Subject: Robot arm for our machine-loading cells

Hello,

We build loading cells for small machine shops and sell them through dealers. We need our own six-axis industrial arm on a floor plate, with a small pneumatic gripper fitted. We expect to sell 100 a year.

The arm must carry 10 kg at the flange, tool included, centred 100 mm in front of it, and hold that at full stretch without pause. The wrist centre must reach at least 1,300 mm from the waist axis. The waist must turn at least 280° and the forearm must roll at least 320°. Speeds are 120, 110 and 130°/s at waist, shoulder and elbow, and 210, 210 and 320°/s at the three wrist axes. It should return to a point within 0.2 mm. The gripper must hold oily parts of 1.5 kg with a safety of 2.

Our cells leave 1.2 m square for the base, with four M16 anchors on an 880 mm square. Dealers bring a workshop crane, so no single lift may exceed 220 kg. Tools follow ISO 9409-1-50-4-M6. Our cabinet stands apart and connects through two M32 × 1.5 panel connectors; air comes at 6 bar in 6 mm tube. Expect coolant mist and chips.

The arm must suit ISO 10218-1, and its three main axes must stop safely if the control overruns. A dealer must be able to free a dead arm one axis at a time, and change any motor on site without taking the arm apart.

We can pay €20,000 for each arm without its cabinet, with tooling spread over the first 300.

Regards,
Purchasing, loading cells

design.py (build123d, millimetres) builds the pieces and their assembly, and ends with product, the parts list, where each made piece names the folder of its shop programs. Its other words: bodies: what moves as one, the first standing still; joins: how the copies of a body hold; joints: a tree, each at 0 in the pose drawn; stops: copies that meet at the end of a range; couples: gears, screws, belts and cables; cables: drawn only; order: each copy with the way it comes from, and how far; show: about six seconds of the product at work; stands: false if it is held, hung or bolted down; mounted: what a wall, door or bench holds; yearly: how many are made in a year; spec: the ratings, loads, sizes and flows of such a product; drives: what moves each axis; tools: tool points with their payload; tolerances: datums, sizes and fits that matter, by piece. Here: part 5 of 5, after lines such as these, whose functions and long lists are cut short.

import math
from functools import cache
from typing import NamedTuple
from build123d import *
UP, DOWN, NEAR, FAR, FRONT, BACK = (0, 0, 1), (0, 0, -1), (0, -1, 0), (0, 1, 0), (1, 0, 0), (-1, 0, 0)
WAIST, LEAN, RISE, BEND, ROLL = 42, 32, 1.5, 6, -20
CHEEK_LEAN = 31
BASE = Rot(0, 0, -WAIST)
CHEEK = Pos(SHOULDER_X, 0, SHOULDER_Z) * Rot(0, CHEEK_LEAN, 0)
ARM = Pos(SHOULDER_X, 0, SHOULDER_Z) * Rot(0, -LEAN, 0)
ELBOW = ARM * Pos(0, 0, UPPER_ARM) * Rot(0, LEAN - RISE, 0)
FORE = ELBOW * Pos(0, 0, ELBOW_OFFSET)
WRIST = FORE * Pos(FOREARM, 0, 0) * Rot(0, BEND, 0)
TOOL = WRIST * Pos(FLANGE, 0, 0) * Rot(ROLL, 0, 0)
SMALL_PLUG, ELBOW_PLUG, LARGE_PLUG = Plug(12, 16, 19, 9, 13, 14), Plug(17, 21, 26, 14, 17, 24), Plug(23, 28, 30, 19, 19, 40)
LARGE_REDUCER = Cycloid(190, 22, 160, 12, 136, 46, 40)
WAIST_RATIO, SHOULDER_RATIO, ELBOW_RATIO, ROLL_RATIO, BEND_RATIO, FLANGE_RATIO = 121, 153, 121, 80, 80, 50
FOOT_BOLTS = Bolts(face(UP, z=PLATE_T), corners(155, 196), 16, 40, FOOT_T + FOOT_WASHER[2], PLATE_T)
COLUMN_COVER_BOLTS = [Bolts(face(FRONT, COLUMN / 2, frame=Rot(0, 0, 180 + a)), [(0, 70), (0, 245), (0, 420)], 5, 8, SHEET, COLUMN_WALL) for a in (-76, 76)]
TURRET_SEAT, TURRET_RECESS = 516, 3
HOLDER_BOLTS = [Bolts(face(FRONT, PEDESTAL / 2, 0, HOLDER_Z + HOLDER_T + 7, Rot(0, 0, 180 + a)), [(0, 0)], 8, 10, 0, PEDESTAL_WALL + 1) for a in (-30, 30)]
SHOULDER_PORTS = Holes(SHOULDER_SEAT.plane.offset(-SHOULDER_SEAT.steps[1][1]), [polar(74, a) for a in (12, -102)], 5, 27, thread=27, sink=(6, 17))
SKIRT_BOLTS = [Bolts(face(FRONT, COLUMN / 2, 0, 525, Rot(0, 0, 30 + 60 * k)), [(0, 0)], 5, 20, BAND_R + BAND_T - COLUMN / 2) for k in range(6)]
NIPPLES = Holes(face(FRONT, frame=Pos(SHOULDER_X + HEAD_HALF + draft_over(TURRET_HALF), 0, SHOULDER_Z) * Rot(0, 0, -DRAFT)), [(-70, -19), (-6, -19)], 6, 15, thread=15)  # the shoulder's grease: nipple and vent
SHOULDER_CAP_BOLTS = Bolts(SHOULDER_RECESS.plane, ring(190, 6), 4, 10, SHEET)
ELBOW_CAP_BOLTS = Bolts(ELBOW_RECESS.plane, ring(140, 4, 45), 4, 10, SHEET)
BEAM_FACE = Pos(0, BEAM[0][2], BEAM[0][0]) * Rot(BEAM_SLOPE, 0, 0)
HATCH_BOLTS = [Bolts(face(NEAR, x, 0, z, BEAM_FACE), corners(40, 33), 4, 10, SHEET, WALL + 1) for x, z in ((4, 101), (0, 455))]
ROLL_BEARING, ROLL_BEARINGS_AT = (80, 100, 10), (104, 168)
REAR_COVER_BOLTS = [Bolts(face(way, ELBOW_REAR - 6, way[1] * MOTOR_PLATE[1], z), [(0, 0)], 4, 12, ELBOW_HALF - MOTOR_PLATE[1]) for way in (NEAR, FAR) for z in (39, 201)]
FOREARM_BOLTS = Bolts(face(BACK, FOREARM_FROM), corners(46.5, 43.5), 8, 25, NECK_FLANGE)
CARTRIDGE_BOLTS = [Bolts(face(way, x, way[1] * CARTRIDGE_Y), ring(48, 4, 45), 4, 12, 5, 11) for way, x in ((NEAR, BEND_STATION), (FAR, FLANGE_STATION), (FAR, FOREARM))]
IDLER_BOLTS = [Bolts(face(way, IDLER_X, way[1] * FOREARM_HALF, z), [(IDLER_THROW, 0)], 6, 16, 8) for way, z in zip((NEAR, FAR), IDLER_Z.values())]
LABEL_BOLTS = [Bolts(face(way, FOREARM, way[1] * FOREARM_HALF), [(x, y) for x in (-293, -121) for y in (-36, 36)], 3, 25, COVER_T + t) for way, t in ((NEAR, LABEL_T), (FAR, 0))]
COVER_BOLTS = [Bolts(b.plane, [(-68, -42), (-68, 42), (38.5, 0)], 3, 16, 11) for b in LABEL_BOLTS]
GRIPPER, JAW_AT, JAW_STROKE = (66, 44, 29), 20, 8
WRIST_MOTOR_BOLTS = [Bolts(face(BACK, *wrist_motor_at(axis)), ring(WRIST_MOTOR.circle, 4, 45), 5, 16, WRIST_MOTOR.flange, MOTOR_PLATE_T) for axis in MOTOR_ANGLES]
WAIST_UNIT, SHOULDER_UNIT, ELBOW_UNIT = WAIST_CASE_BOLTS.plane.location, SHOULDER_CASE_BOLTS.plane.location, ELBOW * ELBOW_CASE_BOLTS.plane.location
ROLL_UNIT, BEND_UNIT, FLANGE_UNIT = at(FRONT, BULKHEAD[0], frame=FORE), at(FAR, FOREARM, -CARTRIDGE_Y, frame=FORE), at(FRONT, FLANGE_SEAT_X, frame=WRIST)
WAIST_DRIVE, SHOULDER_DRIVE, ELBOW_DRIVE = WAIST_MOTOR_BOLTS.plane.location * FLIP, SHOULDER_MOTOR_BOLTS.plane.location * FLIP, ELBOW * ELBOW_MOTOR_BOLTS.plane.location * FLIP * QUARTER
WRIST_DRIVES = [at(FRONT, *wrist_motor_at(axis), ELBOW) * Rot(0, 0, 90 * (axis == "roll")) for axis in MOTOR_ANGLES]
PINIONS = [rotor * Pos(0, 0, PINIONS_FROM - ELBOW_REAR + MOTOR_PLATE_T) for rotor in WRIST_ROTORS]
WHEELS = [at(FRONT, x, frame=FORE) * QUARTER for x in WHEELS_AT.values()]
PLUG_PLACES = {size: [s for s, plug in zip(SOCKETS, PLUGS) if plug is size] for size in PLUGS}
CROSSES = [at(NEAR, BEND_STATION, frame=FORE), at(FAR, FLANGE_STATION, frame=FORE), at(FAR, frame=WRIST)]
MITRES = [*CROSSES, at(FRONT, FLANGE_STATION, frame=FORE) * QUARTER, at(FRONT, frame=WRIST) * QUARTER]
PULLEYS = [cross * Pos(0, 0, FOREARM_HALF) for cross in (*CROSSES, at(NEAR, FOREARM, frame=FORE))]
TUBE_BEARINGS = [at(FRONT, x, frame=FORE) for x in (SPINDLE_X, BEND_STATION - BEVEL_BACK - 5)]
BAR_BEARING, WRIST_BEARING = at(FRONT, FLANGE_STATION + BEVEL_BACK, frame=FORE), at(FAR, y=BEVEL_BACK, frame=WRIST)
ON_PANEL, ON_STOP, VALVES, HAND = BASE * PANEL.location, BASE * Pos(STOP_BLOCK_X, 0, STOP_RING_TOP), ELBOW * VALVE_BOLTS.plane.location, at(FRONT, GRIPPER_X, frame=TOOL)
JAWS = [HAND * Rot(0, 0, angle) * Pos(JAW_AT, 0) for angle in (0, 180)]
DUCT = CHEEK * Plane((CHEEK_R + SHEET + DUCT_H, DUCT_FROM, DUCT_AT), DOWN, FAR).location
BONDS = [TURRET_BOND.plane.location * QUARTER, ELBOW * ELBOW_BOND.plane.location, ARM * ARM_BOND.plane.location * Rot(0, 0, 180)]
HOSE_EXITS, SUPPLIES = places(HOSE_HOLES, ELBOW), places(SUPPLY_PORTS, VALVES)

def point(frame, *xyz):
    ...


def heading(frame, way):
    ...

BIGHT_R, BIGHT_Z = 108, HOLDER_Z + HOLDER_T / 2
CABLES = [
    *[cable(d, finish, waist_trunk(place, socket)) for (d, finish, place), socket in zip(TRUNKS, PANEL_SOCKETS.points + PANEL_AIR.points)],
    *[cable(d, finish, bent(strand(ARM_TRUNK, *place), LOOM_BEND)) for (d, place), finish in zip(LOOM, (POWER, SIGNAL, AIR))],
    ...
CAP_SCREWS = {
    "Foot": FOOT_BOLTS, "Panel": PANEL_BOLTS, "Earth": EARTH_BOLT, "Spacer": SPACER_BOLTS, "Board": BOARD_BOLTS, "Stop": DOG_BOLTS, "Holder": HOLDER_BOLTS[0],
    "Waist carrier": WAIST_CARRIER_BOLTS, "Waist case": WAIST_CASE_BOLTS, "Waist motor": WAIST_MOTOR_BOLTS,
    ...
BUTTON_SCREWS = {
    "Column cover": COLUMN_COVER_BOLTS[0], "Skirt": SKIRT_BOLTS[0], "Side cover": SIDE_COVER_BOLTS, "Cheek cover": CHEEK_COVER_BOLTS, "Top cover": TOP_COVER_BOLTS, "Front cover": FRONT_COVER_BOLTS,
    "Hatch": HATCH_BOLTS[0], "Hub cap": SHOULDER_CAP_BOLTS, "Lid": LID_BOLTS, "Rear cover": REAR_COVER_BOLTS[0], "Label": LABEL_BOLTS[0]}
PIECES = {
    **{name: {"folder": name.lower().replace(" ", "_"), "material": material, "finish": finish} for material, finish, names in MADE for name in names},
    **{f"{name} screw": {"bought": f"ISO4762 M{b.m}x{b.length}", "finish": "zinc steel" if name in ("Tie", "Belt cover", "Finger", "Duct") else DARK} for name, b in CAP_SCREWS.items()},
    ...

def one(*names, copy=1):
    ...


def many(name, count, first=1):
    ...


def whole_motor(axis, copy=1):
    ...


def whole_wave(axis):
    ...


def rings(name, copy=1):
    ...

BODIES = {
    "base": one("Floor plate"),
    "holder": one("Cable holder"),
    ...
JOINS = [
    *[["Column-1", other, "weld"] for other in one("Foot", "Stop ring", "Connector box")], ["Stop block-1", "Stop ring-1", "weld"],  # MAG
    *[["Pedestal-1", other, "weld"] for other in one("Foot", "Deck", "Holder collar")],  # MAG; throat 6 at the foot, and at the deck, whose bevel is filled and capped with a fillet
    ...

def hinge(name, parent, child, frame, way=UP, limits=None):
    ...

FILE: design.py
# The six ranges are the controller's limits. Waist, shoulder and elbow have a cushioned stop beyond each end.
JOINTS = [
    hinge("waist", "base", "turret", Pos(0, 0, TURRET_SEAT - LARGE_REDUCER.flange), UP, [-160 - WAIST, 160 - WAIST]),
    hinge("shoulder", "turret", "upper arm", SHOULDER_UNIT, UP, [LEAN - 65, LEAN + 110]),
    hinge("elbow", "upper arm", "elbow", ELBOW_UNIT, UP, [-165, 35]),
    hinge("roll", "elbow", "forearm", FORE * Pos(ROLL_BEARINGS_AT[0], 0), FRONT, [-180, 180]),
    hinge("bend", "forearm", "wrist", WRIST, FAR, [-115 - BEND, 115 - BEND]),
    hinge("flange", "wrist", "flange", FLANGE_UNIT, UP, [-270 - ROLL, 270 - ROLL]),
    *[{"name": name, "type": "slide", "on": "flange", "moves": name, "at": list(point(jaw, 0, 0, 34)), "axis": heading(jaw, BACK), "range": [0, JAW_STROKE]} for name, jaw in zip(("far jaw", "near jaw"), JAWS)],
    *[hinge(name, parent, name, frame) for name, parent, frame in (
        ("holder", "base", Pos(0, 0, BIGHT_Z)), ("waist rotor", "turret", WAIST_DRIVE), ("shoulder rotor", "turret", SHOULDER_DRIVE), ("elbow rotor", "elbow", ELBOW_DRIVE),
        ("roll rotor", "elbow", WRIST_DRIVES[0]), ("bend rotor", "elbow", WRIST_DRIVES[1]), ("flange rotor", "elbow", WRIST_DRIVES[2]), ("roll input", "elbow", ROLL_UNIT),
        ("drive tube", "forearm", TUBE_BEARINGS[1]), ("drive bar", "forearm", BAR_BEARING), ("near cross shaft", "forearm", PULLEYS[0]), ("far cross shaft", "forearm", PULLEYS[1]),
        ("wrist cross shaft", "forearm", PULLEYS[2]), ("bend input", "forearm", PULLEYS[3]), ("flange input", "wrist", FLANGE_UNIT),
        ("near idler", "forearm", FORE * IDLER_BOLTS[0].plane.location), ("far idler", "forearm", FORE * IDLER_BOLTS[1].plane.location))],
]


def geared(follows, drive, ratio, *between, **more):
    return {"follows": follows, "drive": drive, "ratio": ratio, "between": list(between), **more}


# Tube and bar are geared to motors on the elbow, so rolling the forearm turns both, and bending the wrist turns the flange's input; the controller turns
# the bend and flange motors along with them. Each couple names only its main axis
COUPLES = [
    *[geared(f"{axis.lower()} rotor", axis.lower(), ratio, f"{axis} input gear-1", f"{axis} reducer carrier-1", unit=True) for axis, ratio in (("Waist", WAIST_RATIO), ("Shoulder", SHOULDER_RATIO), ("Elbow", -ELBOW_RATIO))],
    *[geared(f"{axis.lower()} input", axis.lower(), ratio, f"{axis} wave generator-1", f"{axis} flexspline-1", unit=True) for axis, ratio in (("Roll", -ROLL_RATIO), ("Bend", BEND_RATIO), ("Flange", -FLANGE_RATIO))],
    geared("roll rotor", "roll input", -1, "Roll pinion-1", "Roll wheel-1"),
    {"follows": "near cross shaft", "drive": "bend input", "between": ["Pulley-1", "Pulley-4"], "belt": "Bend belt-1"},
    geared("drive tube", "near cross shaft", 1, "Tube mitre gear-1", "Mitre gear-1"),
    geared("bend rotor", "drive tube", -1, "Bend pinion-1", "Bend wheel-1"),
    geared("wrist cross shaft", "flange input", -1, "Mitre gear-3", "Mitre gear-5"),
    {"follows": "far cross shaft", "drive": "wrist cross shaft", "between": ["Pulley-2", "Pulley-3"], "belt": "Flange belt-1"},
    geared("drive bar", "far cross shaft", -1, "Mitre gear-4", "Mitre gear-2"),
    geared("flange rotor", "drive bar", -1, "Flange pinion-1", "Flange wheel-1"),
    *[{"follows": f"{side} idler", "drive": f"{side} cross shaft", "between": one("Idler roller", "Pulley", copy=k + 1), "belt": belt, "crossed": True}  # it rolls on the back of an open belt
      for k, (side, belt) in enumerate((("near", "Bend belt-1"), ("far", "Flange belt-1")))],
    {"follows": "holder", "drive": "waist", "ratio": 0.5, "cable": True},  # the trunks' rolling bight takes it along
]


def put(copies, way=None, travel=60, frame=Pos()):
    return {"put": [copies] if isinstance(copies, str) else copies, **({"from": heading(frame, way), "travel": travel} if way else {})}


def drive_in(name, frame=Pos(), joints=None, travel=0):
    """One step for each set of screws, along their axes."""
    joints = joints or [{**CAP_SCREWS, **BUTTON_SCREWS}[name]]
    return [put(many(f"{name} screw", len(b.points), 1 + sum(len(a.points) for a in joints[:k])), UP, travel or b.length + 5, frame * b.plane.location) for k, b in enumerate(joints)]


def steer(copy, frame, *moves):
    return {"put": [copy], "path": [heading(frame, move) for move in moves]}


def group(name, *steps):
    return {"group": name, "steps": list(steps)}


def sealed_reducer(axis, frame, size, copy):
    return group(f"{axis} reducer", put(one(f"{axis} reducer case", f"{axis} reducer carrier")), put(f"{size} reducer seal-{copy}", UP, 25, frame), put(f"{size} reducer O-ring-{copy}", DOWN, 35, frame))


def sealed_motor(axis, frame, o_ring, copy):
    return group(f"{axis} motor", put(whole_motor(axis)), put(o_ring, UP, 50, frame), put(f"{axis} input gear-1", UP, 50, frame), put(f"Input gear screw-{copy}", UP, 20, frame))


def locked(part, screw, frame, way, travel=30):
    return [put(part, way, travel, frame), put(screw, FRONT, 20, frame)]


def keyed(part, kind, k, frame, way, travel=30):
    return [steer(f"{kind} key-{k}", frame, (4, 0, 0), (0, 0, way[2] * travel)), *locked(part, f"{kind} set screw-{k}", frame, way, travel)]


def plugged(name, size, first, count):
    return [put(f"{name}-{k}", UP, 9, PLUG_PLACES[size][k - 1]) for k in range(first, first + count)]


def sleeved(name, pin, k):
    return group(f"{name} stop", put(pin), put(f"Stop sleeve-{k}", NEAR, 90))


def bonded(k):
    return [put(copy, UP, 15, BONDS[k - 1]) for copy in (*one("Earth washer", "Earth lug", copy=k + 1), f"Bond screw-{k}")]


def cartridge_group(k):
    """The shaft goes into the first bearing while an anvil backs its inner ring; the second is then pressed on by both of its rings."""
    frame = CROSSES[k - 1]
    return group(f"cartridge {k}", put(f"Cartridge-{k}"), put(rings("Cross", 2 * k - 1), DOWN, 15, frame), put(f"Cross shaft-{k}", UP, 60, frame), put(rings("Cross", 2 * k), UP, 30, frame),
                 *keyed(f"Mitre gear-{k}", "Mitre", k, frame, DOWN), *keyed(f"Pulley-{k}", "Pulley", k, frame, UP))


# Every screw, set screw and stud but the earth screws goes in with medium thread locker; fittings go in with sealant. Foot and forearm screws take an angled key.
# The column is welded, milled and painted before anything is fitted to it. The cables are pulled in before covers and hatches go on; their crimped contacts
# are then pushed into the junctions' inserts. The wrist's gears run in three closed rooms, two thirds full of semi-fluid gear grease (NLGI 00), each with a plug
# to fill and one to drain: the elbow's gear room (0.5 l), the forearm (0.6 l) and the wrist body (0.04 l). Their cast walls are sealed with primer; motor plate,
# wrist motors, conduit, valve manifold, the collar cap's spigot, bevel box, cartridges and strain wave units are bedded in flange sealant.
# Every cover, hatch, hub cap and lid is bedded in oil-resistant silicone sealant, which is cut and laid anew when it has been off. It also fills the gaps
# round the lines in guide tube, bushing and grommets, but for the elbow cap's, where the loom turns. Brake board and panel tags are lacquered once wired.
ORDER = [
    sealed_reducer("Waist", WAIST_UNIT, "Large", 1), sealed_motor("Waist", WAIST_DRIVE, "Large motor O-ring-1", 1),
    sealed_reducer("Shoulder", SHOULDER_UNIT, "Large", 2), sealed_motor("Shoulder", SHOULDER_DRIVE, "Large motor O-ring-2", 2),
    sealed_reducer("Elbow", ELBOW_UNIT, "Elbow", 1), sealed_motor("Elbow", ELBOW_DRIVE, "Elbow motor O-ring-1", 3),
    sleeved("Shoulder", "Shoulder stop pin-1", 1), sleeved("Elbow", "Elbow stop pin-1", 2), sleeved("Rear shoulder", "Shoulder stop pin-2", 3), group("dog", put("Stop dog-1"), put("Dog dowel-1", UP)),
    group("turret", put("Turret-1"), put("Guide tube-1", DOWN), put("@Shoulder stop", FAR), put("@Rear shoulder stop", FAR), put("@Waist reducer", DOWN), *drive_in("Waist case"), put("@dog", DOWN), *drive_in("Stop"),
          put("Home switch-2", FAR, 80), put("Switch nut-2", NEAR, 190),
          put("Skirt ring-1", DOWN, 160), put(many("Skirt shim", 6), DOWN, 30), put("Skirt band-1", DOWN, 100), *drive_in("Skirt", joints=SKIRT_BOLTS),
          put(one("Grease nipple", "Grease vent"), UP, 25, NIPPLES.plane.location),
          *[steer(copy, CHEEK, (0, -20, 0), (-x, 0, y), (0, -300, 0)) for copy, (x, y) in zip(many("Grease fitting", 2), SHOULDER_PORTS.points)],
          *[steer(copy, Pos(), (0, 0, 15), (0, 30, 0), (0, 0, 440)) for copy in many("Grease plug", 2)]),
    group("stop ring", put("Stop ring-1"), put("Stop block-1", UP)),
    group("column", put("Foot-1"), put("Pedestal-1", UP), put("Holder collar-1", UP, 220), put("Deck-1", UP), put("Column-1", UP, 450), put("Connector box-1", BACK, 80, BASE), put("@stop ring", UP),
          put("Cable holder-1", UP, 260), *drive_in("Holder", BASE, HOLDER_BOLTS, 150),
          *[steer(f"Waist buffer-{k + 1}", BASE, (0, 12 * side, 0), (0, 0, 60)) for k, side in enumerate((-1, 1))],
          put("Home switch-1", UP, 100), steer("Switch nut-1", BASE, (0, 0, -70), (-80, 0, 0)), put("@turret", UP, 100), *drive_in("Waist carrier", travel=480)),
    put("Floor plate-1"), put("@column", UP), *[steer(f"Foot {part}-{k + 1}", BASE, (0, 0, 50), (x, y, 0)) for part in ("washer", "screw") for k, (x, y) in enumerate(FOOT_BOLTS.points)],
    put(many("Foot dowel", 2), UP),  # their holes are reamed through foot and plate together, once the foot is bolted down
    group("panel", put("Connector panel-1"), put(many("Panel socket", 2) + one("Air inlet"), UP, 30, ON_PANEL), put(many("Brake button", 6) + one("Key switch"), UP, 30, ON_PANEL),
          put("Earth washer-1", UP, 10, ON_PANEL), *drive_in("Earth", BASE), put("Earth lug-1", DOWN, 15, ON_PANEL), put("Earth nut-1", DOWN, 15, ON_PANEL),
          put(many("Board spacer", 4), DOWN, 30, ON_PANEL), *drive_in("Spacer", BASE), put("Brake board-1", DOWN, 20, ON_PANEL), *drive_in("Board", BASE)),
    put("@panel", BACK, 60, BASE), *drive_in("Panel", BASE),
    put("@Waist motor", UP, 480), *drive_in("Waist motor", travel=300),
    steer("Turret junction-1", Pos(), (0, -80, 0), (0, 0, 130)), *drive_in("Turret junction"), *bonded(1),
    put("@Shoulder reducer", FAR), *drive_in("Shoulder case"), put("@Shoulder motor", NEAR, 240), *drive_in("Shoulder motor"),
    *plugged("Large motor plug", LARGE_PLUG, 1, 2), *plugged("Motor plug", SMALL_PLUG, 1, 2),
    group("upper arm", put("Upper arm-1"), put(many("Arm plug", 4), FAR, 15), put(many("Switch target", 2), NEAR, 20), put("Loom bushing-1", DOWN, 40, ARM)),
    put("@upper arm", FAR), *drive_in("Shoulder carrier", ARM), put("Loom clamp-1", FAR), *drive_in("Loom clamp", ARM), *bonded(3),

    group("spindle", put("Spindle-1"), put(rings("Tube"), BACK, 20, FORE), put(rings("Roll"), FRONT, 100, FORE), put("Inner spacer-1", FRONT, 90, FORE), put("Outer spacer-1", FRONT, 90, FORE), put(rings("Roll", 2), FRONT, 30, FORE)),
    group("collar cap", put("Collar cap-1"), put("Collar seal-1", FRONT, 20, FORE)),
    group("elbow", put("Elbow housing-1"), put("@Elbow stop", FAR), put("Home switch-3", FAR, 80), steer("Switch nut-3", ELBOW, (0, -45, 0), (50, 0, 50), (0, -150, 0)),
          put("@Elbow reducer", FAR), *drive_in("Elbow case", ELBOW), put("@Elbow motor", NEAR, 230), *drive_in("Elbow motor", ELBOW), put(many("Grease plug", 2, 3), NEAR, 190),
          put(whole_wave("Roll"), BACK, 120, FORE), *drive_in("Roll case", ELBOW), put("Loom conduit-1", BACK, 100, FORE), put(many("Grease plug", 2, 5), FAR, 15),
          put("@spindle", FRONT, 180, FORE), *drive_in("Spindle", FORE), put("Bearing shim-1", FRONT, 30, FORE),
          put("@collar cap", FRONT, 30, FORE), *drive_in("Collar cap", ELBOW), put("Neck-1", FRONT, 30, FORE), *drive_in("Neck", FORE),
          put("Home switch-4", FAR), put("Switch nut-4", FAR), put("Elbow buffer-1", DOWN, 20, ELBOW), put(many("Plug screw", 3), NEAR, 15), put(many("Plug screw", 2, 4), FRONT, 15, ELBOW)),
    put("@elbow", NEAR), *drive_in("Elbow carrier", ARM),

    group("drive tube", put("Drive tube-1"), put("Tube bush-1", BACK, 20, FORE), put("Tube bush-2", FRONT, 20, FORE)),
    group("drive bar", put("Drive bar-1"), put("Mitre key-4", UP, 10, FORE)),
    group("bevel box", put("Bevel box-1"), put(rings("Tube", 2), BACK, 70, FORE), put("Tube circlip-1", BACK, 70, FORE), put("@drive tube", BACK, 90, FORE),
          steer("Mitre key-6", FORE, (0, 0, 4), (0, -60, 0)), steer("Tube mitre gear-1", FORE, (20, 0, 0), (0, -60, 0)), steer("Mitre gear-4", FORE, (-5, 0, 0), (0, -60, 0)),
          put("@drive bar", FRONT, 530, FORE), put(rings("Bar"), FRONT, 20, FORE), put("Bar circlip-1", FRONT, 20, FORE), put(["Mitre set screw-4", "Mitre set screw-6"], UP, 35, FORE)),
    group("flange reducer", put(whole_wave("Flange")), *keyed("Mitre gear-5", "Mitre", 5, MITRES[4], DOWN)),
    *[cartridge_group(k) for k in (1, 2, 3)], group("wrist", put("Wrist body-1"), put(rings("Wrist"), FAR, 20), put(many("Grease plug", 2, 9), BACK, 15, WRIST)),
    group("forearm", put("Forearm-1"), put("Forearm dowel-1", BACK, 20, FORE), put(many("Grease plug", 2, 7), FAR, 15),
          put("@bevel box", BACK, 180, FORE), *drive_in("Bevel box", FORE), put("@wrist", FRONT, 100, FORE),
          put(whole_wave("Bend"), NEAR, 40), *drive_in("Bend case", FORE), *drive_in("Wrist", WRIST, travel=100),
          put("@flange reducer", FRONT, 90, WRIST), *drive_in("Flange case", WRIST), *[put(f"@cartridge {k + 1}", UP, 60, frame) for k, frame in enumerate(CROSSES)], *drive_in("Cartridge", FORE, CARTRIDGE_BOLTS),
          *keyed("Pulley-4", "Pulley", 4, PULLEYS[3], UP),
          *[{"put": [belt], "in_place": "wound"} for belt in one("Bend belt", "Flange belt")],  # an endless belt is laid over one pulley, and slid on with the other
          *[put(one("Idler eccentric", "Idler roller", copy=k + 1), way, 25) for k, way in enumerate((NEAR, FAR))], *drive_in("Idler", FORE, IDLER_BOLTS)),
    put("@forearm", FRONT, 370, FORE), *[steer(f"Forearm screw-{k + 1}", FORE * FOREARM_BOLTS.plane.location, (0, 0, 30), (x, y, 0)) for k, (x, y) in enumerate(FOREARM_BOLTS.points)],
    *[step for k, axis in enumerate(("Roll", "Bend", "Flange")) for step in keyed(f"{axis} wheel-1", "Wheel", k + 1, WHEELS[k], DOWN, 70)],
    *[group(f"{axis} drive", put(motor), *locked(f"{axis} pinion-1", f"Pinion set screw-{k + 1}", PINIONS[k], UP, 40))
      for k, (axis, motor) in enumerate((("Roll", whole_motor("Roll")), ("Bend", whole_motor("Wrist")), ("Flange", whole_motor("Wrist", 2))))],
    put("Motor plate-1", BACK, 30, FORE), *drive_in("Motor plate", ELBOW),
    put(many("Plate dowel", 2), BACK, 30, FORE),  # gauge pins line up the drilled holes while the plate is screwed down; they are then reamed through both, outside the gear room
    *[put(f"@{axis} drive", BACK, 80, FORE) for axis in ("Roll", "Bend", "Flange")], *drive_in("Wrist motor", ELBOW, WRIST_MOTOR_BOLTS),
    put("Elbow junction-1", BACK, 130, FORE), *drive_in("Elbow junction", ELBOW), *bonded(2), *plugged("Elbow motor plug", ELBOW_PLUG, 1, 1), *plugged("Motor plug", SMALL_PLUG, 3, 7),

    steer("Column cover-1", BASE, (0, 0, 5), (-240, 0, 0)), *drive_in("Column cover", BASE, COLUMN_COVER_BOLTS),
    group("front cover", put("Front cover-1"), put("Cable duct-1", FRONT, 30, CHEEK), put(one("Duct end", "Duct outlet"), FRONT, 50, CHEEK),
          *[steer(copy, CHEEK, (-14, 0, 0), (0, 90, 0)) for copy in many("Loom saddle", 2)], *drive_in("Duct", DUCT), put("Loom grommet-2", FAR, 20)),
    steer("@front cover", CHEEK, (4, 0, 0), (150, 0, 60)), *drive_in("Front cover"),
    put(one("Side cover", "Cheek cover", "Elbow lid"), NEAR, 20), *drive_in("Side cover"), *drive_in("Cheek cover"), *drive_in("Lid", ELBOW), put("Top cover-1", UP, 40, Rot(0, -CHEEK_LEAN, 0)), *drive_in("Top cover"),
    put("Hatch-1", NEAR, 10, ARM * BEAM_FACE), steer("Hatch-2", ARM * BEAM_FACE, (0, -2, 0), (0, 0, -80), (0, -60, 0)), *drive_in("Hatch", ARM, HATCH_BOLTS),
    put(one("Shoulder cap", "Elbow cap"), FAR, 20), put(one("Grommet", "Loom grommet"), FAR, 20), *drive_in("Hub cap", ARM, [SHOULDER_CAP_BOLTS, ELBOW_CAP_BOLTS]),
    put("Rear cover-1", BACK, 170, FORE), *drive_in("Rear cover", ELBOW, REAR_COVER_BOLTS), put(many("Hose grommet", 3), UP, 15, HOSE_EXITS[0]),
    put("Belt cover-1", NEAR, 30), put("Belt cover-2", FAR, 30), *drive_in("Belt cover", FORE, COVER_BOLTS), put("Label plate-1", NEAR, 10), *drive_in("Label", FORE, LABEL_BOLTS),
    put(one("Valve manifold", "Valves", "Valve terminal"), UP, 20, ELBOW), *drive_in("Valve", ELBOW), put(many("Air fitting", 2), FRONT, 15, ELBOW), put(["Air fitting-3", "Supply fitting-1"], BACK, 25, ELBOW),
    put("Tool flange-1", FRONT, 20, TOOL), *drive_in("Tool flange", TOOL), put("Tool dowel-1", FRONT, 20, TOOL), put("Adapter plate-1", FRONT, 20, TOOL), *drive_in("Adapter", TOOL), put("Gripper post-1", FRONT, 30, TOOL),
    group("gripper", put(one("Gripper body") + many("Gripper jaw", 2)), put("Carrier plate-1", BACK, 20, TOOL), *drive_in("Gripper", TOOL), put(many("Finger", 2), FRONT, 20, TOOL),
          put(many("Finger screw", 4), FRONT, 70, TOOL), put(many("Gripper fitting", 2), UP, 15, TOOL)),
    put("@gripper", FRONT, 30, TOOL), put(many("Tie sleeve", 2), UP, 40, TOOL), put(many("Tie sleeve", 2, 3), DOWN, 40, TOOL), *drive_in("Tie", TOOL),
    put("Hose bracket-1", FAR, 20, TOOL), *drive_in("Bracket", TOOL),
]


def servo(joint, motor, copy, rated, peak, speed, **more):
    return {"joint": joint, "by": one(f"{motor} stator", f"{motor} rotor", copy=copy), "rated": rated, "peak": peak, "speed": speed, "brake": True, **more}


product = {
    "name": "Six-axis industrial robot arm RM-10",
    "yearly": 100,
    "pieces": PIECES, "bodies": BODIES, "joins": JOINS, "joints": JOINTS, "couples": COUPLES, "cables": CABLES, "order": ORDER,
    "tolerances": {"together": [["Floor plate", "Foot"], ["Elbow housing", "Motor plate"]]},  # each pair is numbered, and stays a pair
    "stops": [{"joint": name, "at": end, "between": [f"Gripper jaw-{k + 1}", "Gripper body-1"]} for k, name in enumerate(("far jaw", "near jaw")) for end in (0, JAW_STROKE)],
    # Rated: at most the motor's torque times its ratio, at 75% efficiency (60% through the wrist's trains), and no more than the reducer bears. Peak: the amplifier's limit, for a moment only.
    "drives": [servo("waist", "Waist", 1, 350, 900, 120), servo("shoulder", "Shoulder", 1, 600, 1300, 110), servo("elbow", "Elbow", 1, 200, 500, 130), servo("roll", "Roll", 1, 40, 100, 210),
               servo("bend", "Wrist", 1, 35, 80, 210, **{"with": "roll"}), servo("flange", "Wrist", 2, 18, 40, 320, **{"with": "bend"}),  # the flange's motor turns with the roll too
               *[{"joint": name, "by": ["Gripper body-1", f"Gripper jaw-{k + 1}"], "rated": 100, "peak": 120, "speed": 80} for k, name in enumerate(("far jaw", "near jaw"))]],
    # 10 kg is the arm's rating at its flange, for any tool. The small gripper that is fitted holds by friction: work of 4.5 kg dry or 1.7 kg oiled, with a safety of 2.
    "tools": [{"on": "Tool flange-1", "at": list(point(TOOL, 100, 0, 0)), "payload_kg": 10}],
    "show": [{"move": {"waist": -60, "shoulder": 75, "elbow": -40, "bend": 50, "flange": 20}, "seconds": 1.4},
             {"move": {"far jaw": JAW_STROKE, "near jaw": JAW_STROKE}, "seconds": 0.3},
             {"move": {"waist": 0, "shoulder": 35, "elbow": -45, "roll": 60, "bend": -40, "flange": -45}, "seconds": 1.3},
             {"move": {"waist": 60, "shoulder": 80, "elbow": -50, "roll": 0, "bend": 55, "flange": 80}, "seconds": 1.4},
             {"move": {"far jaw": 0, "near jaw": 0}, "seconds": 0.3},
             {"move": {"waist": 0, "shoulder": 0, "elbow": 0, "bend": 0, "flange": 0}, "seconds": 1.4}],
    "stands": False, "mounted": ["Floor plate-1"],
    "spec": {"grams": 180000 + 179000 + 2000},  # estimated: the arm, its floor plate, and gripper with valves
}
